Amplifier builders and repairers need a glass power pentode for the output stages of guitar and hi-fi amplifiers.
It must plug into amplifiers already in use, with no change to their sockets or circuits.

1. Fit the standard octal socket: pins 2.29 to 2.44 mm across and 10.85 to 11.35 mm long, in 45 degree steps on a 17.45 mm circle. The central spigot is 7.75 to 8.05 mm across, 13.97 to 14.48 mm long and 8.71 to 9.22 mm over its key, which lies midway between places 1 and 8.
2. Connections: 1 suppressor grid, 2 and 7 heater, 3 anode, 4 screen grid, 5 control grid, 8 cathode. Place 6 is unused.
3. The amplifiers supply the heater with 6.3 V at 1.5 A. Sound within 40 s of switching on.
4. With 250 V on the anode, 265 V on the screen and -13.5 V on the control grid, pass 90 to 120 mA of anode current, at 10 mA/V or more.
5. Existing circuits drive the anode to 800 V and 25 W, the screen to 500 V and 8 W, and the cathode to 150 mA. Withstand all three.
6. Take a 150 N push on the top when plugged in, and 30 N sideways, 70 mm above the socket, when rocked out.
7. Amplifiers are carried about: survive knocks of 50 times gravity without electrodes touching.
8. Stay within 125 mm overall, spigot included, 38 mm across and 60 g.
9. We expect to sell 200,000 a year, at a middle price.
10. The maker moulds plastics, forms sheet and wire, and assembles by hand. It has no grid-winding lathe or pumping plant, and stocks no nickel, molybdenum or clad metal.

# The design

**What the amplifier fixes**

The socket fixes the lower end and the circuit fixes the voltages. That leaves three problems: placing fine wires a fraction of a millimetre from a cathode at about 780 °C, getting rid of the heat, and carrying the force of a hand through glass into the pins.

The heat is 25 W at the anode, 8 W at the screen and 6.3 × 1.5 = 9.45 W from the heater, about 42 W in all. With no air inside, nearly all of it must leave as radiation.

**A flat cathode with the rods at its edges**

The cathode is a flat sleeve, 4 × 1.4 mm, with an oxide coat of 3.4 × 40 mm on each broad face. That gives 2.7 cm², so 150 mA is 55 mA/cm² and the heater supplies 3.5 W per cm² of coat. A round sleeve with the same coat would be 2.2 mm across. Grid rods 1 mm thick would shade part of it, and a grid wound on two rods would not keep an even gap all round. On the flat sleeve the rods stand beyond the narrow edges, out of the current.

The sleeve wall is 0.1 mm, which keeps warming short: 0.38 g × 0.5 J/gK × 760 K is about 140 J, or 15 s of heater power. The heater's own mass and the heat radiated meanwhile add to that.

**Three grids for three jobs**

The control grid has 0.1 mm wire at 0.6 mm pitch, with its wire centres 1.15 mm from the middle. From the coat to the wire is 1.10 − 0.78 = 0.32 mm. This small gap gives the steep control that the brief asks for.

The screen stands at 1.85 mm and has the same pitch, so its wires lie in the shadow of the control grid's and catch less current. Its winding is black: 8 W over about 5.6 cm² of wire is 1.4 W/cm². The suppressor only has to turn slow electrons back, so it is coarse: 0.2 mm wire at 2.4 mm pitch.

A control grid that gets hot emits electrons of its own. Its rods are therefore copper, which conducts about 25 times as well as stainless steel, and each carries a black 19 × 10 mm fin above the cage. Its winding is gold-plated.

**An anode that is also the frame**

Two identical hat-shaped halves of 0.2 mm steel form a box of 10 × 20 mm with flanges 21 mm across. After its openings the anode has about 31 cm² of outer surface, so 25 W is 0.8 W/cm². A plain box of that size has under 26 cm² and no easy seam. With all 42 W leaving through the blackened surface, 1.4 W/cm² at an emissivity of 0.8 means about 470 °C, and more once the glass radiates back.

Two mica sheets, 0.4 mm thick and 43 mm apart, lie on the anode's ends. Their holes place the cathode, the grids and the anode, and ten points on each just touch the glass. The anode's ears fold over the top mica. At the bottom, two wires welded to its tags end against the mica. One comes from pin 3, the other from a blind stub at the unused place 6, so the cage is held on both sides. No pin is fitted at place 6.

The cathode stands on two small ribs on the bottom mica and slides in the top one. It grows about 0.6 mm when hot; fixed at both ends, it would bow towards the grid.

**Glass, spigot and pins**

The bulb is 29.3 mm across and sealed to a flat pressed stem. The pumping tube, melted shut, hangs 10 mm below the glass inside a hollow spigot. A solid spigot would lift the glass by at least 7 mm, to 119 mm overall. That still fits, but the base would have to grow with it to keep its hold on the glass.

The glass stands on four ribs in a phenolic base and is held by cement 0.35 to 0.5 mm thick, so the bulb needs no close fit. A push of 150 N puts about 13 MPa on the ribs. The pins are brass tubes swaged into the base, with a collar below the floor and a cone above it. The cone also guides the stem's copper tails in.

**Metals and processes at 200,000 a year**

The volume pays for moulds and progressive dies.

- Base: compression-moulded, with at least 0.5 degrees of draft on all but the pin holes, which are cored.
- Anode halves and fins: stamped from DC01 steel and blackened. One die serves both halves.
- Cathode: wrapped from 304 strip, seamed and nickel-plated.
- Leads, ribbons, rod stop and screen rods: 304 wire or strip, cut and formed. Each bent lead lies in one plane and is turned about its post until it meets its electrode.
- Suppressor rods: copper-finished DC01 wire.
- Windings: 430 wire, which expands less than 304. Each turn is peened into a notch in its rods.

Stem, bulb, punched micas, heater, getter, emission spray and cement are bought. Hydrogen firing and pumping go to an outside plant.

**Building from the cathode outwards**

1. Wind the grids on their rods, spray the cathode and staple the anode halves together.
2. Stand the cathode in the bottom mica and weld on its ribbon. Lower the three grids and the anode over it, add the top mica and fold the ears.
3. Weld on the rod stop, fins and getter ring, and push the heater in from below.
4. Weld the formed leads to the stem, set the cage on them and weld the remaining joints.
5. Slide on the bulb, seal, pump, activate the cathode, tip off and flash the getter.
6. Swage the pins, spread the cement, thread the tails, bake, solder, age and test.

**Check against the brief**

1. Socket: met as drawn, but with no margin at the spigot's tip. Pins are 2.38 × 11.1 mm. The spigot is 14.2 mm long, 7.75 to 8.0 mm across and 8.85 to 9.1 mm over the key. Its tip is drawn at 7.752 mm against a least of 7.75 mm, which leaves nothing for moulding tolerance, so the spigot needs less draft before the mould is cut.
2. Connections: met, with seven pins.
3. Heater: bought to 6.3 V and 1.5 A. The 40 s is to be tested. It has no cut-out: radiation and the rising resistance of its tungsten limit its temperature.
4. Current and control: estimated at 105 mA and 12 mA/V; to be tested.
5. Ratings: to be tested. The anode wall clears the suppressor wire by 1.5 mm, and the screen's wires clear the control grid's by 0.6 mm. The anode's weak path is outside the vacuum: 3.7 mm over the base between the collars of pins 2 and 3, set by the pin circle.
6. Push: to be tested, because the 1 mm dome is the weak place. If it broke, it would cut the hand that plugs the tube in, so its crown is rounded to a radius of 18 mm. With the 150 N spread over a 10 mm circle, the bending stress at the middle is about 0.083 × 1.22 × 150 N / 1 mm² = 15 MPa. On a nearly flat crown of 100 mm radius the first factor would be 0.37 and the stress 68 MPa, more than plain glass can be trusted with. The round crown adds no height and clears the suppressor rods by over 4 mm. Sideways: to be tested at the cement and the base's floor. 30 N × 52 mm over 608 mm³ is 2.6 MPa in the glass at the cement's edge, and the moment about the middle of the pins is 30 N × 76 mm. With the base tilting on its edge, 14.7 mm from the axis, and the pins sharing the pull by distance, the worst one takes about 34 N, when the tube is rocked away from a point between the empty place and its neighbour.
7. Knocks: to be tested. The cage weighs about 10 g, so 5 N falls on two anode wires: 2.5 N × 2.9 mm / 0.050 mm³ = 145 MPa in the posts below them. Annealed nickel can yield at about that, so the posts aren't shown to hold: either the stem's supplier confirms a harder temper, or they must be thicker. The micas grip the rods by only 0.02 mm, so the end turns and a rod stop back them up.
8. Size and mass: met, at 112 mm, 32.8 mm and about 45 g.
9. Volume and price: not costed, so neither is shown yet; the hours of winding and welding must be worked out before dies are ordered. Bending the windings on a wire former is slow, and a grid lathe is the first investment to consider.
10. Maker's limits: met, at a price. Stainless and plain steels are poorer tube metals than nickel, molybdenum and clad strip, so emission life and full ratings must be proved. I also hold folding to eight folds per anode half, six tabs and two ears, which leaves the middle staples with one tab each.

design.py (build123d, millimetres) builds the pieces and their assembly, and ends with product, the parts list, where each made piece names the folder of its shop programs. Its other words: joins: how the copies of a body hold; order: each copy with the way it comes from, and how far; show: about six seconds of the product at work; stands: false if it is held, hung or bolted down; mounted: what a wall, door or bench holds; part_of: the larger machine; in_place: wound, tied or threaded where it sits; yearly: how many are made in a year; spec: the ratings, loads, sizes and flows of such a product.

FILE: design.py
"""EL34 power pentode on an octal base. The grid rods stand in a row along y, with the key at the back.

Heater 6.3 V, 1.5 A; anode 800 V, 25 W. With 250 V on the anode, 265 V on the screen and -13.5 V on the grid, the gaps and pitches
give 105 mA, 12 mA/V and a factor of 11 from grid to screen.
Pins: 1 suppressor, 2 and 7 heater, 3 anode, 4 screen, 5 control grid, 8 cathode; place 6 is empty.
"""
from math import acos, asin, atan2, cos, degrees, dist, hypot, radians, sin, tan

from build123d import *


# Standard octal face
PIN_CIRCLE, PIN_STEP, PINS = 17.45, 45, (1, 2, 3, 4, 5, 7, 8)
PIN_D, PIN_L, SPIGOT_D, SPIGOT_L = 2.38, 11.1, 8, 14.2
COLLAR_D, COLLAR_H, KEY_W, OVER_KEY = 3, 0.5, 2.3, 9.1

# Base and pins
BASE_D, BASE_H, BASE_WALL, BASE_EDGE, RIM_EDGE, SPIGOT_EDGE = 32.8, 18.8, 1.25, 1.5, 0.3, 0.6
DRAFT, SPIGOT_DRAFT = 0.6, 0.5
FLOOR, SPIGOT_WALL, PIN_HOLE, KEY_Z = 2, 1.8, 2.5, 1
SEATS, SEAT_R, SEAT_W = 4, 12.5, 1.5  # ribs that the glass stands on
NOSE_R = 1.3  # an eyelet machine would close the nose beforehand; here the swaging stroke does
PIN_WALL, PIN_MOUTH, MOUTH_L, FUNNEL_D = 0.25, 0.8, 0.5, 3
PIN_Z, FLOOR_Z, RIM_Z = SPIGOT_L - PIN_L, SPIGOT_L + FLOOR, SPIGOT_L + BASE_H

# Glass, getter and cement
HEIGHT, BULB_D, DOME_R, CROWN_R, MIRROR_Z = 112, 29.3, 9, 18, 103.2  # a flatter crown would bend too far under the hand
GLASS, MOUTH_D = 1, 28.7
BORE_R = BULB_D / 2 - GLASS
FILM = 0.1
GETTER_Z, GETTER_W, GETTER_H = 102.2, 1.6, 1
STEM_Z, STEM_T, BEAD_D, BEAD_H, EXHAUST_D, EXHAUST_Z, CEMENT_TOP = 19, 2.5, 3, 1.5, 3.5, 9, 32.2
TAIL_D, POST_TOP, STUB_Z = 0.6, 27.5, STEM_Z + 1  # the wires that come sealed in the stem

# Micas
MICA_Z, MICA_T, CAGE_H = 40.8, 0.4, 43
POINT_W, SCALLOP = 0.6, 0.8
POINT_ANGLES = (30, 60, 90, 120, 150, 210, 240, 270, 300, 330)
LEAK_X, LEAK_W, LEAK_L = 3.6, 0.8, 11
GRIP = 0.02  # the holes are under the size of the rods, so that they can't rattle
PLAY_T, PLAY_W = 0.04, 0.08  # the cathode slides in its slots as it warms
EAR_SLOT_L, EAR_SLOT_W = 1.8, 0.45
TOP_Z = MICA_Z + CAGE_H + 2 * MICA_T
MIDDLE_Z = (MICA_Z + TOP_Z) / 2

# Anode, fins and rod stop
SHEET = 0.2
ANODE_W, BOX_W, BOX_D, CORNER_R, FLANGE_R = 21, 10, 20, 1.2, 0.3
WINDOW_W, WINDOW_H, WINDOW_PITCH = 6.3, 2, 14.4
NOTCH_H, SIDE_NOTCH_Y, SIDE_NOTCH_W = 2, 4, 6
STAPLE_X, STAPLE_PITCH, SLOT_W, SLOT_L = 9, 10.2, 1.3, 4
STAPLE_Z = [k * STAPLE_PITCH for k in (-1.5, -0.5, 0.5, 1.5)]
# The tabs: staple, and the end of its opening. Eight folds a piece with the ears, so the two middle staples have one tab each
TABS = [(z, way) for z in STAPLE_Z for way in (-1, 1) if abs(z) > STAPLE_PITCH or z * way > 0]
TAB_W, TAB_GAP, FOLD_R = 1, 0.3, 0.1
EAR_X, EAR_W, EAR_L, EAR_ROOT, TAG_L = 7.2, 1.6, 2, MICA_T - FOLD_R, 3.5
FIN_W, FIN_H, FIN_LIFT, FIN_SWEEP, FIN_R = 19, 10, 1.2, 5, 0.5
STOP_H, STOP_W, STOP_R = 4.2, 1.35, 0.3

# Cathode and heater
CATHODE_W, CATHODE_T, CATHODE_WALL, CATHODE_R, CATHODE_OUT = 4, 1.4, 0.1, 0.2, 1.8
RIB_L, RIB_W, RIB_H, COAT_T, COAT_L = 2, 0.2, 0.12, 0.08, 40
CATHODE_L, FACE_W = TOP_Z - MICA_Z + 2 * CATHODE_OUT, CATHODE_W - 2 * (CATHODE_R + CATHODE_WALL)
RIB_Z = CATHODE_OUT + MICA_T + RIB_H + RIB_W / 2
HEATER_D, HEATER_PITCH, HEATER_TAIL = 0.5, 0.9, 9.5

# Grids: place and size of the rods; wire, pitch and half width of the winding, and its closer turns at each end.
# The screen has the control grid's pitch, so that its wires lie in that one's shadow on both faces.
G1 = dict(y=3.2, rod=1.0, wire=0.1, pitch=0.6, half=1.15, end_turns=0)
G2 = dict(y=5.0, rod=0.8, wire=0.1, pitch=G1["pitch"], half=1.85, end_turns=0)
G3 = dict(y=7.0, rod=1.2, wire=0.2, pitch=2.4, half=3.2, end_turns=3)
END_PITCH, WOUND_H = 0.7, CAGE_H - 0.3  # the last turns stop each rod against the micas
SINK = 1.3  # how many wires deep each turn lies in its rod
WIRE_TAIL, ROD_POINT = 0.6, 0.15
# Rods: foot, top
G1_ROD = (MICA_Z - 3.5, TOP_Z + FIN_LIFT + FIN_H - 0.5)
G2_ROD = (MICA_Z - 5, TOP_Z + 1.2)
G3_FRONT = (MICA_Z - 3.5, GETTER_Z + 2)
G3_REAR = (MICA_Z - 7, G3_FRONT[1])

# Leads, lapped on the posts of the stem: knee, reach from the post, shoulder, top
LEAD_D, LEAD_R, RIBBON_Z = 0.8, 1.5, MICA_Z - 0.1
LEAD_Z = POST_TOP - 2.5
LEADS = {
    "suppressor": (MICA_Z - 6, 3.5, MICA_Z - 4.5, MICA_Z - 1.5),
    "heater": (POST_TOP + 1, 8.8, MICA_Z - 10.5, MICA_Z - 7),
    "anode": (MICA_Z - 9.5, 2.9, MICA_Z - 4.5, MICA_Z),
    "stay": (POST_TOP + 1, 2.9, MICA_Z - 8, MICA_Z),
    "screen": (MICA_Z - 9.5, 4, MICA_Z - 5, MICA_Z - 2),
    "straight": (0, 0, 0, RIBBON_Z),
}
# Ribbons: length, thickness, width. The grid's bears grid and fins in a knock; the cathode's is thin, to keep the heat in.
GRID_RIBBON, CATHODE_RIBBON = (6.4, 0.2, 1.2), (10, 0.1, 1.2)
RIBBON_LAP, CATHODE_LAP, RIBBON_R = 0.4, 2.4, 0.5

# All metal in the bulb is degreased and fired in hydrogen before it is mounted
NICKEL = "stainless steel 304"
BLACK_STRIP = "steel DC01"
CLAD_WIRE = "steel DC01"
MOLYBDENUM = "stainless steel 430"
UP = (Align.CENTER, Align.CENTER, Align.MIN)
SLOPE = tan(radians(DRAFT))


def pin_xy(number):
    """Pins count clockwise from the key, seen from below."""
    angle = radians(90 + (number - 0.5) * PIN_STEP)
    return PIN_CIRCLE / 2 * cos(angle), PIN_CIRCLE / 2 * sin(angle)


def straight_xy(number):
    """A straight lead stands on the left of its post."""
    x, y = pin_xy(number)
    return x - LEAD_D, y


def bearing(a, b):
    return degrees(atan2(b[1] - a[1], b[0] - a[0]))


def base_bore(z):
    return BASE_D / 2 - BASE_WALL - (RIM_Z - z) * SLOPE


def make_base():
    """A cup with seats for the glass, and a hollow, keyed spigot that guards the exhaust tip."""
    r, bore, lean = SPIGOT_D / 2, SPIGOT_D / 2 - SPIGOT_WALL, SPIGOT_L * tan(radians(SPIGOT_DRAFT))
    corners = [((r - lean, 0), SPIGOT_EDGE), ((r, SPIGOT_L), SPIGOT_EDGE), ((BASE_D / 2 - BASE_H * SLOPE, SPIGOT_L), BASE_EDGE),
               ((BASE_D / 2, RIM_Z), RIM_EDGE), ((base_bore(RIM_Z), RIM_Z), RIM_EDGE), ((base_bore(FLOOR_Z), FLOOR_Z), SPIGOT_EDGE),
               ((bore, FLOOR_Z), SPIGOT_EDGE), ((bore - lean, FLOOR), SPIGOT_EDGE)]
    with BuildPart() as base:
        with BuildSketch(Plane.XZ) as section:
            Polygon((0, 0), *[corner for corner, _ in corners], (0, FLOOR), align=None)
            for corner, radius in corners:
                fillet(section.vertices().sort_by_distance(corner)[0], radius)
        revolve(axis=Axis.Z)
        with BuildSketch(Plane.XY.offset(SPIGOT_L)):
            with Locations((0, OVER_KEY - r)):
                RectangleRounded(KEY_W, KEY_W, SPIGOT_EDGE, align=(Align.CENTER, Align.MAX))
        extrude(amount=KEY_Z - SPIGOT_L, taper=DRAFT)
        with BuildSketch(Plane.XY.offset(FLOOR_Z)):
            with PolarLocations(SEAT_R, SEATS):
                Rectangle((BASE_D - BASE_WALL) / 2 - SEAT_R, SEAT_W, align=(Align.MIN, Align.CENTER))
        extrude(amount=STEM_Z - FLOOR_Z, taper=2 * DRAFT)
        with Locations([(*pin_xy(n), FLOOR_Z) for n in PINS]):
            CounterSinkHole(PIN_HOLE / 2, FUNNEL_D / 2, FLOOR, 90)
    return base.part


def make_pin():
    """A tube, swaged in the base: nosed, folded to a collar under the floor, swollen in the hole, and coned into the countersink as a funnel."""
    r, neck, collar, rim, top = PIN_D / 2, PIN_HOLE / 2, COLLAR_D / 2, FUNNEL_D / 2, PIN_L + FLOOR
    bore, mouth = r - PIN_WALL, PIN_MOUTH / 2
    with BuildPart() as pin:
        with BuildSketch(Plane.XZ):
            with BuildLine():
                RadiusArc((mouth, 0), (r, r), -NOSE_R)
                Polyline((r, r), (r, PIN_L - COLLAR_H), (collar, PIN_L - COLLAR_H), (collar, PIN_L), (neck, PIN_L), (neck, top - rim + neck), (rim, top),
                         (rim, top + PIN_WALL), (bore, top + PIN_WALL - rim + bore), (bore, r), (mouth, MOUTH_L), (mouth, 0))
            make_face()
        revolve(axis=Axis.Z)
    return pin.part


def dome(inset, foot):
    """Half section of the envelope's outline, moved inward by inset, from foot upward."""
    r, top, crown = BULB_D / 2 - inset, HEIGHT - inset, CROWN_R - inset
    with BuildSketch(Plane.XZ) as section:
        with BuildLine():
            arc = RadiusArc((0, top), (r, top - crown + (crown**2 - r**2) ** 0.5), crown)
            Polyline(arc @ 1, (r, 0), (0, 0), (0, top))
        make_face()
        fillet(section.vertices().sort_by_distance(arc @ 1)[0], DOME_R - inset)
        split(bisect_by=Plane.ZX.offset(foot))
    return section.sketch


def make_envelope():
    """Its coned mouth leads the micas in, and seats on the rim of the stem."""
    with BuildPart() as envelope:
        revolve(dome(0, STEM_Z), Axis.Z)
        revolve(dome(GLASS, STEM_Z), Axis.Z, mode=Mode.SUBTRACT)
        with Locations((0, 0, STEM_Z)):
            Cone(MOUTH_D / 2, BORE_R, STEM_T, align=UP, mode=Mode.SUBTRACT)
    return envelope.part


def make_getter_mirror():
    with BuildPart() as film:
        revolve(dome(GLASS, MIRROR_Z), Axis.Z)
        revolve(dome(GLASS + FILM, MIRROR_Z), Axis.Z, mode=Mode.SUBTRACT)
    return film.part


def make_getter_ring():
    r = G3["y"] - G3["rod"] / 2
    with BuildPart() as ring:
        Cylinder(r, GETTER_H, align=UP)
        Hole(r - GETTER_W)
        fillet(ring.edges().group_by(Axis.Z)[0], GETTER_H / 3)
    return ring.part


def make_stem():
    """A glass disc with a bead at each wire, and the exhaust tube, as it is melted shut after pumping."""
    with BuildPart() as stem:
        Cone(MOUTH_D / 2, BORE_R, STEM_T, align=UP)
        for n in range(1, 9):
            with Locations((*pin_xy(n), STEM_T)):
                Cone(BEAD_D / 2, BEAD_D / 4, BEAD_H, align=UP)
                Cylinder(LEAD_D / 2, BEAD_H, align=UP, mode=Mode.SUBTRACT)
                Hole(TAIL_D / 2, STEM_T if n in PINS else STEM_Z + STEM_T - STUB_Z)
        with Locations((0, 0, EXHAUST_Z - STEM_Z)):
            Cylinder(EXHAUST_D / 2, STEM_Z - EXHAUST_Z, align=UP)
        fillet(stem.edges().sort_by(Axis.Z)[0], 0.45 * EXHAUST_D)
        with Locations((0, 0, STEM_T)):
            Hole(EXHAUST_D / 4, STEM_Z + STEM_T - EXHAUST_Z - EXHAUST_D / 2)
    return stem.part


def make_stem_wire(foot):
    """A copper tail, copper-clad nickel-iron (Dumet) through the glass, and a nickel post."""
    with BuildPart() as stem_wire:
        with Locations((0, 0, foot)):
            Cylinder(TAIL_D / 2, POST_TOP - foot, align=UP)
        with Locations((0, 0, STEM_Z + STEM_T)):
            Cylinder(LEAD_D / 2, POST_TOP - STEM_Z - STEM_T, align=UP)
    return stem_wire.part


def make_cement():
    with BuildPart() as cement:
        with BuildSketch(Plane.XZ):
            Polygon((base_bore(STEM_Z), STEM_Z), (base_bore(CEMENT_TOP), CEMENT_TOP), (BULB_D / 2, CEMENT_TOP), (BULB_D / 2, STEM_Z), align=None)
        revolve(axis=Axis.Z)
    return cement.part


def make_mica():
    """Its points just touch the glass, which is sorted by bore. Its holes set the gaps, and two slots break the leakage path from the anode."""
    half = degrees(POINT_W / 2 / BORE_R)
    corners = [Vector(BORE_R, 0).rotate(Axis.Z, angle + side * half) for angle in POINT_ANGLES for side in (-1, 1)]
    with BuildPart() as mica:
        with BuildSketch():
            with BuildLine():
                for a, b, c in zip(corners[::2], corners[1::2], corners[2::2] + corners[:1]):
                    Line(a, b)
                    SagittaArc(b, c, SCALLOP)
            make_face()
            RectangleRounded(CATHODE_T + PLAY_T, CATHODE_W + PLAY_W, CATHODE_R + CATHODE_WALL, mode=Mode.SUBTRACT)
            for grid in (G1, G2, G3):
                with GridLocations(0, 2 * grid["y"], 1, 2):
                    Circle((grid["rod"] - GRIP) / 2, mode=Mode.SUBTRACT)
            with GridLocations(2 * LEAK_X, 0, 2, 1):
                SlotOverall(LEAK_L, LEAK_W, rotation=90, mode=Mode.SUBTRACT)
            with GridLocations(2 * EAR_X, 0, 2, 1):
                Rectangle(EAR_SLOT_L, EAR_SLOT_W, mode=Mode.SUBTRACT)
        extrude(amount=MICA_T)
    return mica.part


def bent_tab(width, length, angle):
    """It leaves the origin along +z, bends toward -y and runs on straight."""
    r = FOLD_R + SHEET / 2
    with BuildPart() as tab:
        with BuildLine(Plane.YZ):
            arc = CenterArc((-r, 0), r, 0, angle)
            PolarLine(arc @ 1, length - arc.length, 90 + angle)
        with BuildSketch():
            Rectangle(width, SHEET)
        sweep()
    return tab.part


def make_anode_half(folded=True):
    """A hat section, its flanges on y = 0. The tabs of one flange are stapled through the slots of the other half."""
    x, y, end = BOX_W / 2, BOX_D / 2, CAGE_H / 2
    tab, ear = bent_tab(TAB_W, (SLOT_L - TAB_GAP) / 2, 180 if folded else 90), bent_tab(EAR_W, EAR_L, 90)
    with BuildPart() as half:
        with BuildSketch() as section:
            Polygon((0, y - SHEET), (x - SHEET, y - SHEET), (x - SHEET, 0), (ANODE_W / 2, 0), (ANODE_W / 2, SHEET), (x, SHEET), (x, y), (0, y), align=None)
            for corner, radius in (((x, y), CORNER_R + SHEET), ((x - SHEET, y - SHEET), CORNER_R), ((x, SHEET), FLANGE_R), ((x - SHEET, 0), FLANGE_R + SHEET)):
                fillet(section.vertices().sort_by_distance(corner)[0], radius)
            mirror(about=Plane.YZ)
        extrude(amount=end, both=True)
        with BuildSketch(Plane.XZ):  # windows, end notches and staple openings
            with GridLocations(0, WINDOW_PITCH, 1, 2):
                Rectangle(WINDOW_W, WINDOW_H)
            with GridLocations(0, CAGE_H, 1, 2):
                Rectangle(WINDOW_W, 2 * NOTCH_H)
            with Locations([(side * STAPLE_X, z) for side in (-1, 1) for z in STAPLE_Z]):
                Rectangle(SLOT_W, SLOT_L)
            with Locations([(-STAPLE_X, z) for z in STAPLE_Z]):
                Rectangle(TAB_W + 2 * TAB_GAP, SLOT_L)
        extrude(amount=-y, mode=Mode.SUBTRACT)
        with BuildSketch(Plane.YZ):  # side notches
            with Locations((SIDE_NOTCH_Y, -end), (SIDE_NOTCH_Y, end)):
                Rectangle(SIDE_NOTCH_W, 2 * NOTCH_H)
        extrude(amount=x, both=True, mode=Mode.SUBTRACT)
        with BuildSketch(Plane.XZ):  # weld tags below, ears above
            with Locations((-EAR_X, -end), (EAR_X, -end)):
                Rectangle(EAR_W, MICA_T + TAG_L, align=(Align.CENTER, Align.MAX))
            with Locations((-EAR_X, end), (EAR_X, end)):
                Rectangle(EAR_W, EAR_ROOT + (0 if folded else EAR_L), align=(Align.CENTER, Align.MIN))
        extrude(amount=-SHEET)
        with Locations([Pos(-STAPLE_X, SHEET / 2, z) * Rot(Y=90 + 90 * way) * Pos(Z=-SLOT_L / 2) for z, way in TABS]):
            add(tab)
        if folded:
            with Locations([Pos(side * EAR_X, SHEET / 2, end + EAR_ROOT) * Rot(Z=180) for side in (-1, 1)]):
                add(ear)
    return half.part


def make_fin():
    """A shallow V; the ridge, at the origin, is welded to the rod."""
    wing = Vector(FIN_W / 2, 0).rotate(Axis.Z, FIN_SWEEP)
    with BuildPart() as fin:
        with BuildSketch():
            with BuildLine():
                FilletPolyline((-wing.X, wing.Y + SHEET / 2), (0, SHEET / 2), (wing.X, wing.Y + SHEET / 2), radius=FIN_R + SHEET / 2)
            trace(line_width=SHEET)
        extrude(amount=FIN_H)
    return fin.part


def make_rod_stop():
    """A U round the suppressor rod, open to the front."""
    rod = G3["rod"]
    with BuildPart() as stop:
        with BuildSketch() as section:
            Rectangle(STOP_W + 2 * SHEET, rod + SHEET, align=(Align.CENTER, Align.MIN))
            fillet(section.vertices().group_by(Axis.Y)[-1], STOP_R + SHEET)
            Rectangle(STOP_W, rod, align=(Align.CENTER, Align.MIN), mode=Mode.SUBTRACT)
            fillet(section.vertices().group_by(Axis.Y)[-2], STOP_R)
        extrude(amount=STOP_H)
    return stop.part


def make_cathode():
    """A seamed sleeve. A rib on each broad face stands on the bottom mica; the upper end is free to grow."""
    with BuildPart() as cathode:
        with BuildSketch():
            RectangleRounded(CATHODE_T, CATHODE_W, CATHODE_R + CATHODE_WALL)
            offset(amount=-CATHODE_WALL, mode=Mode.SUBTRACT)
        extrude(amount=CATHODE_L)
        for x, mode in ((CATHODE_T / 2, Mode.ADD), (CATHODE_T / 2 - CATHODE_WALL, Mode.SUBTRACT)):
            with BuildSketch(*[Plane((side * x, 0, RIB_Z), x_dir=(0, 1, 0), z_dir=(side, 0, 0)) for side in (-1, 1)]):
                Rectangle(RIB_L + 2 * RIB_H, RIB_W + 2 * RIB_H)
            extrude(amount=RIB_H, taper=45, mode=mode)
    return cathode.part


def make_cathode_coat():
    with BuildPart() as coat:
        Box(COAT_T, FACE_W, COAT_L, align=(Align.MIN, Align.CENTER, Align.CENTER))
    return coat.part


def wire(path, d):
    with BuildPart() as swept:
        with BuildSketch(Plane(path @ 0, z_dir=path % 0)):
            Circle(d / 2)
        sweep(path=path)
    return swept.part


def make_heater():
    """Four strands, folded to an M; the outer ones run on as its two legs, which are bare where they are welded."""
    inner, outer, top = HEATER_PITCH / 2, 1.5 * HEATER_PITCH, TOP_Z - MICA_Z
    with BuildLine(Plane.YZ) as path:
        Line((-outer, -HEATER_TAIL), (-outer, top))
        SagittaArc((-outer, top), (-inner, top), inner)
        Line((-inner, top), (-inner, 0))
        SagittaArc((-inner, 0), (inner, 0), -inner)
        Line((inner, 0), (inner, top))
        SagittaArc((inner, top), (outer, top), inner)
        Line((outer, top), (outer, -HEATER_TAIL))
    return wire(path.wire(), HEATER_D)


def bows(grid):
    """The wire runs level along the cathode's faces, and climbs half a pitch in a bow round each rod, the rear one first.

    Gives each bow's radius, its lean, and the place of its centre from the middle of the cage.
    """
    end = [END_PITCH / 2] * 2 * grid["end_turns"]
    rises = end + [grid["pitch"] / 2] * 2 * int((WOUND_H - 2 * sum(end)) / grid["pitch"]) + end
    apex, z = grid["y"] + grid["rod"] / 2 - SINK * grid["wire"], -sum(rises) / 2
    for k, rise in enumerate(rises):
        radius, lean = hypot(grid["half"], rise / 2), degrees(atan2(rise / 2, grid["half"]))
        yield radius, lean, Rot(Z=180 * k) * Pos(0, apex - radius, z + rise / 2) * Rot(Y=lean)
        z += rise


def winding_path(grid):
    """It starts and ends just past a rod."""
    turns = list(bows(grid))
    with BuildLine() as path:
        for k, (radius, _, place) in enumerate(turns):
            tail = degrees(WIRE_TAIL / radius)
            angles = (0 if k else 90 - tail, 90, 180 if k < len(turns) - 1 else 90 + tail)
            points = [(place * Rot(Z=angle) * Pos(radius, 0)).position for angle in angles]
            if k:
                Line(arc @ 1, points[0])
            arc = ThreePointArc(points)
    return path.wire()


def make_winding(grid):
    return wire(winding_path(grid), grid["wire"])


def notch(radius, d):
    """The room that a bow of wire d takes in its rod, and beside it the dent that has pushed the lip shut."""
    with BuildPart() as room:
        Cylinder(radius + d / 2, d)
        Hole(radius - d / 2)
        with Locations((0, radius + SINK * d, SINK * d)):
            Box(radius, d, d, rotation=(45, 0, 0))
    return room.part


def make_rod(grid, ends, front=False, peened=True):
    """Each turn of the wire is peened into a notch of its own."""
    centre = Pos(0, grid["y"] if front else -grid["y"], MIDDLE_Z - ends[0])
    with BuildPart() as rod:
        Cylinder(grid["rod"] / 2, ends[1] - ends[0], align=UP)
        chamfer(rod.edges().filter_by(GeomType.CIRCLE), ROD_POINT)
        if peened:
            add([centre * place * notch(radius, grid["wire"]) for radius, _, place in list(bows(grid))[front::2]], mode=Mode.SUBTRACT)
    return rod.part


def make_lead(kind):
    knee, reach, shoulder, top = LEADS[kind]
    with BuildLine(Plane.XZ) as path:
        if reach:
            FilletPolyline((LEAD_D, LEAD_Z), (LEAD_D, knee), (reach, shoulder), (reach, top), radius=LEAD_R)
        else:
            Line((LEAD_D, LEAD_Z), (LEAD_D, top))
    return wire(path.wire(), LEAD_D)


def make_grid_ribbon():
    with BuildPart() as ribbon:
        Box(*GRID_RIBBON, align=(Align.MIN, Align.MIN, Align.MAX))
    return ribbon.part


def ribbon_bend():
    """The cathode's ribbon leaves the sleeve's face by this angle, to lie against the lead of pin 8."""
    knee, lead = ((CATHODE_T + CATHODE_RIBBON[1]) / 2, CATHODE_LAP / 2), straight_xy(8)
    return 90 - bearing(knee, lead) - degrees(asin((LEAD_D + CATHODE_RIBBON[1]) / 2 / dist(knee, lead)))

def make_cathode_ribbon():
    """Its lap lies flat on x = 0, and ends at the origin."""
    length, t, width = CATHODE_RIBBON
    knee = Vector(t / 2, 0)
    with BuildPart() as ribbon:
        with BuildSketch():
            with BuildLine():
                FilletPolyline(knee - (0, CATHODE_LAP), knee, knee + Vector(0, length - CATHODE_LAP).rotate(Axis.Z, -ribbon_bend()), radius=RIBBON_R + t / 2)
            trace(line_width=t)
        extrude(amount=-width)
    return ribbon.part

def on_rod(number, kind, y, d):
    """Turns the lead of that pin until its top lies against the rod of diameter d that stands at y."""
    pin, reach = pin_xy(number), LEADS[kind][1]
    far, gap = dist(pin, (0, y)), (LEAD_D + d) / 2
    return Pos(*pin) * Rot(Z=bearing(pin, (0, y)) + degrees(acos((reach**2 + far**2 - gap**2) / (2 * reach * far))))


def on_tag(number, side):
    """Turns the lead of that place until its top lies against the anode's tag."""
    x, y = pin_xy(number)
    return Pos(x, y) * Rot(Z=90 + side * degrees(acos((-y - SHEET - LEAD_D / 2) / LEADS["anode"][1])))


def across():
    """Lays the grid's ribbon against the front control rod and the lead of pin 5."""
    rod, lead = (0, -G1["y"]), straight_xy(5)
    turn = bearing(rod, lead) - degrees(asin((G1["rod"] - LEAD_D) / 2 / dist(rod, lead)))
    return Pos(*rod, RIBBON_Z) * Rot(Z=turn) * Pos(-RIBBON_LAP, G1["rod"] / 2)


def rod_places(grid, ends):
    """The front rod is the rear one turned round, half a pitch higher."""
    return Pos(0, -grid["y"], ends[0] + grid["pitch"] / 2) * Rot(Z=180), Pos(0, grid["y"], ends[0])


if __name__ == "__main__":
    pin, mica, fin, anode_half, coat = make_pin(), make_mica(), make_fin(), make_anode_half(), make_cathode_coat()
    stem_wire, straight_lead, heater_lead = make_stem_wire(PIN_Z), make_lead("straight"), make_lead("heater")
    control_rod, screen_rod = make_rod(G1, G1_ROD), make_rod(G2, G2_ROD)
    middle = Pos(Z=MIDDLE_Z)
    assembly = Compound(children=[
        Pos() * make_base(),  # Base-1
        *[Pos(*pin_xy(n), PIN_Z) * pin for n in PINS],  # Pin
        Pos() * make_cement(),  # Cement-1
        Pos(Z=STEM_Z) * make_stem(),  # Stem-1
        *[Pos(*pin_xy(n)) * stem_wire for n in PINS],  # Stem wire
        Pos(*pin_xy(6)) * make_stem_wire(STUB_Z),  # Stem stub-1
        Pos() * make_envelope(),  # Envelope-1
        Pos() * make_getter_mirror(),  # Getter mirror-1
        Pos(Z=GETTER_Z) * make_getter_ring(),  # Getter ring-1
        *[Pos(Z=z) * mica for z in (MICA_Z, TOP_Z - MICA_T)],  # Mica
        Pos(Z=MICA_Z - CATHODE_OUT) * make_cathode(),  # Cathode-1
        *[middle * Rot(Z=turn) * Pos(CATHODE_T / 2, 0) * coat for turn in (0, 180)],  # Cathode coat
        Pos(Z=MICA_Z) * make_heater(),  # Heater-1
        *[place * control_rod for place in rod_places(G1, G1_ROD)],  # Control rod
        middle * make_winding(G1),  # Control winding-1
        *[place * screen_rod for place in rod_places(G2, G2_ROD)],  # Screen rod
        middle * make_winding(G2),  # Screen winding-1
        Pos(0, -G3["y"], G3_FRONT[0]) * make_rod(G3, G3_FRONT, front=True),  # Front suppressor rod-1
        Pos(0, G3["y"], G3_REAR[0]) * make_rod(G3, G3_REAR),  # Rear suppressor rod-1
        middle * make_winding(G3),  # Suppressor winding-1
        *[middle * Rot(Z=turn) * anode_half for turn in (180, 0)],  # Anode half
        *[Rot(Z=turn) * Pos(0, G1["y"] + G1["rod"] / 2, TOP_Z + FIN_LIFT) * fin for turn in (180, 0)],  # Fin
        Pos(0, -G3["y"] - G3["rod"] / 2, TOP_Z) * make_rod_stop(),  # Rod stop-1
        on_rod(1, "suppressor", G3["y"], G3["rod"]) * make_lead("suppressor"),  # Suppressor lead-1
        *[on_rod(n, "heater", side * 1.5 * HEATER_PITCH, HEATER_D) * heater_lead for n, side in ((2, 1), (7, -1))],  # Heater lead
        on_tag(3, -1) * make_lead("anode"),  # Anode lead-1
        on_rod(4, "screen", -G2["y"], G2["rod"]) * make_lead("screen"),  # Screen lead-1
        on_tag(6, 1) * make_lead("stay"),  # Anode stay-1
        *[Pos(*pin_xy(n)) * Rot(Z=180) * straight_lead for n in (5, 8)],  # Straight lead
        across() * make_grid_ribbon(),  # Grid ribbon-1
        Pos(CATHODE_T / 2, CATHODE_LAP / 2, RIBBON_Z) * make_cathode_ribbon(),  # Cathode ribbon-1
    ])


def made(folder, material=NICKEL, finish="stainless steel", **more):
    return {"folder": folder, "material": material, "finish": finish, **more}


def bought(name, material, finish, grams, **more):
    return {"bought": name, "material": material, "finish": finish, "grams": grams, **more}


def put(*copies, way=(0, 0, 1), travel=75):
    return {"put": copies, "from": way, "travel": travel}


FRONT, LEFT, RIGHT, BELOW = (0, -1, 0), (-1, 0, 0), (1, 0, 0), (0, 0, -1)
# With place 6 empty, copies 6 and 7 of pin and stem wire are the octal's 7 and 8.
PIN_WIRES = {f"Pin-{k}": f"Stem wire-{k}" for k in range(1, len(PINS) + 1)}
POST_LEADS = dict(zip([*PIN_WIRES.values(), "Stem stub-1"], [
    "Suppressor lead-1", "Heater lead-1", "Anode lead-1", "Screen lead-1", "Straight lead-1", "Heater lead-2", "Straight lead-2", "Anode stay-1"]))
STEM = "pressed lead-glass octal stem with exhaust tube, 7 sealed Dumet wires and a blind stub"
COATS, HALVES = ("Cathode coat-1", "Cathode coat-2"), ("Anode half-1", "Anode half-2")
GRIDS = {
    "Control winding-1": ["Control rod-1", "Control rod-2"],
    "Screen winding-1": ["Screen rod-1", "Screen rod-2"],
    "Suppressor winding-1": ["Front suppressor rod-1", "Rear suppressor rod-1"],
}
SPOT_WELDS = [
    *POST_LEADS.items(), ("Suppressor lead-1", "Rear suppressor rod-1"), ("Heater lead-1", "Heater-1"), ("Heater lead-2", "Heater-1"),
    ("Anode lead-1", "Anode half-1"), ("Anode stay-1", "Anode half-1"), HALVES,  # through the tags of both halves
    ("Screen lead-1", "Screen rod-1"),
    ("Straight lead-1", "Grid ribbon-1"), ("Grid ribbon-1", "Control rod-1"), ("Straight lead-2", "Cathode ribbon-1"), ("Cathode ribbon-1", "Cathode-1"),
    ("Fin-1", "Control rod-1"), ("Fin-2", "Control rod-2"), ("Rod stop-1", "Front suppressor rod-1"),
    ("Getter ring-1", "Front suppressor rod-1"), ("Getter ring-1", "Rear suppressor rod-1"),
]
product = {
    "name": "EL34 power pentode",
    "yearly": 200000,
    "pieces": {
        "Base": made("base", "bakelite", "black plastic"),
        "Pin": made("pin", "brass C260", "nickel", set=True),
        "Cement": bought("phenolic basing cement", "bakelite", "#4a3c28 plastic", 1),  # a filled phenolic paste, drawn as baked
        "Stem": bought(STEM, "glass", "clear", 4),  # it comes with its tube open; drawn as sealed in and tipped off
        "Stem wire": bought(STEM, "nickel-iron", "nickel", 0.07),  # the tails come 20 to 35 longer, in steps, to be threaded in sight; drawn as cut off
        "Stem stub": bought(STEM, "nickel-iron", "nickel", 0.03),
        "Envelope": bought("soda-lime glass envelope 29.3 x 93, crown radius 18", "glass", "clear", 21),
        "Getter ring": bought("barium ring getter 12.8", "stainless steel 304", "stainless steel", 0.3),
        "Getter mirror": bought("barium, the charge of the ring getter", "barium", "#2b2620 chrome", 0.02),  # it comes in the ring, not as a part
        "Mica": bought("alumina-coated mica 0.4, punched to size", "mica", "#b5aca4 paint", 0.5),
        "Heater": bought("alumina-coated tungsten heater filament 6.3 V 1.5 A", "tungsten", "white paint", 0.2),
        "Cathode": made("cathode", finish="nickel"),
        "Cathode coat": bought("barium, strontium and calcium carbonate emission spray", "barium oxide", "white paint", 0.015),
        "Control rod": made("control_rod", "copper", "copper", set=True),
        "Control winding": made("control_winding", MOLYBDENUM, "gold", flexible=True),
        "Screen rod": made("screen_rod", set=True),
        "Screen winding": made("screen_winding", MOLYBDENUM, "blackened steel", flexible=True),  # carbon-coated
        "Front suppressor rod": made("front_suppressor_rod", CLAD_WIRE, "copper", set=True),
        "Rear suppressor rod": made("rear_suppressor_rod", CLAD_WIRE, "copper", set=True),
        "Suppressor winding": made("suppressor_winding", MOLYBDENUM, flexible=True),
        "Anode half": made("anode_half", BLACK_STRIP, "blackened steel", set=True),
        "Fin": made("fin", BLACK_STRIP, "blackened steel"),
        "Rod stop": made("rod_stop"),
        "Suppressor lead": made("suppressor_lead"),
        "Heater lead": made("heater_lead"),
        "Anode lead": made("anode_lead"),
        "Anode stay": made("anode_stay"),
        "Screen lead": made("screen_lead"),
        "Straight lead": made("straight_lead"),
        "Grid ribbon": made("grid_ribbon"),
        "Cathode ribbon": made("cathode_ribbon"),
    },
    "joins": [
        *[[pin, "Base-1", "stake"] for pin in PIN_WIRES],
        *[[pin, tail, "solder"] for pin, tail in PIN_WIRES.items()],  # the copper tails are pulled through, cut flush and dipped with rosin flux; solder fills the tips
        ["Envelope-1", "Stem-1", "weld"],  # flame seal
        ["Cement-1", "Base-1", "glue"], ["Cement-1", "Envelope-1", "glue"],
        ["Getter mirror-1", "Envelope-1", "glue"],  # no glue: the film condenses on the glass and clings by itself
        *[[coat, "Cathode-1", "glue"] for coat in COATS],  # its binder holds it until it is fired on the pump, and sinters to the nickel
        *[[rod, winding, "stake"] for winding, rods in GRIDS.items() for rod in rods],  # at every turn
        *[[rod, mica, "press"] for rods in GRIDS.values() for rod in rods for mica in ("Mica-1", "Mica-2")],
        [*HALVES, "stake"], *[[half, "Mica-2", "stake"] for half in HALVES],  # tabs and ears are folded over
        *[[a, b, "weld"] for a, b in SPOT_WELDS],  # small resistance welds, made with tweezer electrodes
    ],
    "order": [
        *[{"group": winding[:-2], "steps": [{"put": rods}, {"put": [winding], "in_place": "wound"}]} for winding, rods in GRIDS.items()],
        {"group": "cathode", "steps": [{"put": ["Cathode-1"]}, put(COATS[0], way=RIGHT, travel=5), put(COATS[1], way=LEFT, travel=5)]},  # sprayed through a mask
        {"group": "anode", "steps": [{"put": [HALVES[1]]}, put(HALVES[0], way=FRONT, travel=10)]},
        {"group": "cage", "steps": [
            {"put": ["Mica-1"]}, put("@cathode"), put("Cathode ribbon-1", way=RIGHT, travel=15),  # welded over a mandrel in the empty sleeve
            *[put("@" + winding[:-2]) for winding in GRIDS], put("@anode"), put("Mica-2"),
            put("Rod stop-1"), put("Fin-1", "Fin-2"), put("Getter ring-1"), put("Heater-1", way=BELOW)]},
        {"group": "base", "steps": [
            {"put": ["Base-1"]}, put(*PIN_WIRES, way=BELOW, travel=20),
            put("Cement-1", travel=20)]},  # spread in the base as a paste, and baked once the glass is in
        {"put": ["Stem-1", *POST_LEADS]}, put(*POST_LEADS.values(), travel=20),  # formed beforehand, so that nothing is bent against the glass
        put("@cage", travel=20), put("Grid ribbon-1", way=RIGHT, travel=15),
        put("Envelope-1", travel=95),  # then sealed and pumped, the cathode's carbonates fired to oxides and activated, and the tube tipped off
        {"put": ["Getter mirror-1"], "in_place": "poured"},  # not poured: evaporated from the ring by induction, in the sealed tube
        put("@base", way=BELOW, travel=40),  # then baked, soldered, aged and tested
    ],
    "show": [{"light": False, "seconds": 1}, {"light": True, "seconds": 5}],
    "stands": False,
    "mounted": list(PIN_WIRES),  # held by the springs of the amplifier's socket
    "part_of": "valve amplifier",
    "spec": {
        "size": [BASE_D, BASE_D, HEIGHT], "grams": 45, "hot": {"Heater-1": 1100, "Cathode-1": 780},
        "volts": 6.3, "watts": 9.45,  # the heater's supply; the anode takes up to 800 V and 25 W besides, the screen 500 V and 8 W
        "loads": [{"on": "Envelope-1", "newtons": 150, "way": BELOW, "at": (0, 0, HEIGHT)},  # pushed home
                  {"on": "Envelope-1", "newtons": 30, "way": RIGHT, "at": (-BULB_D / 2, 0, TOP_Z)}],  # rocked out
    },
}
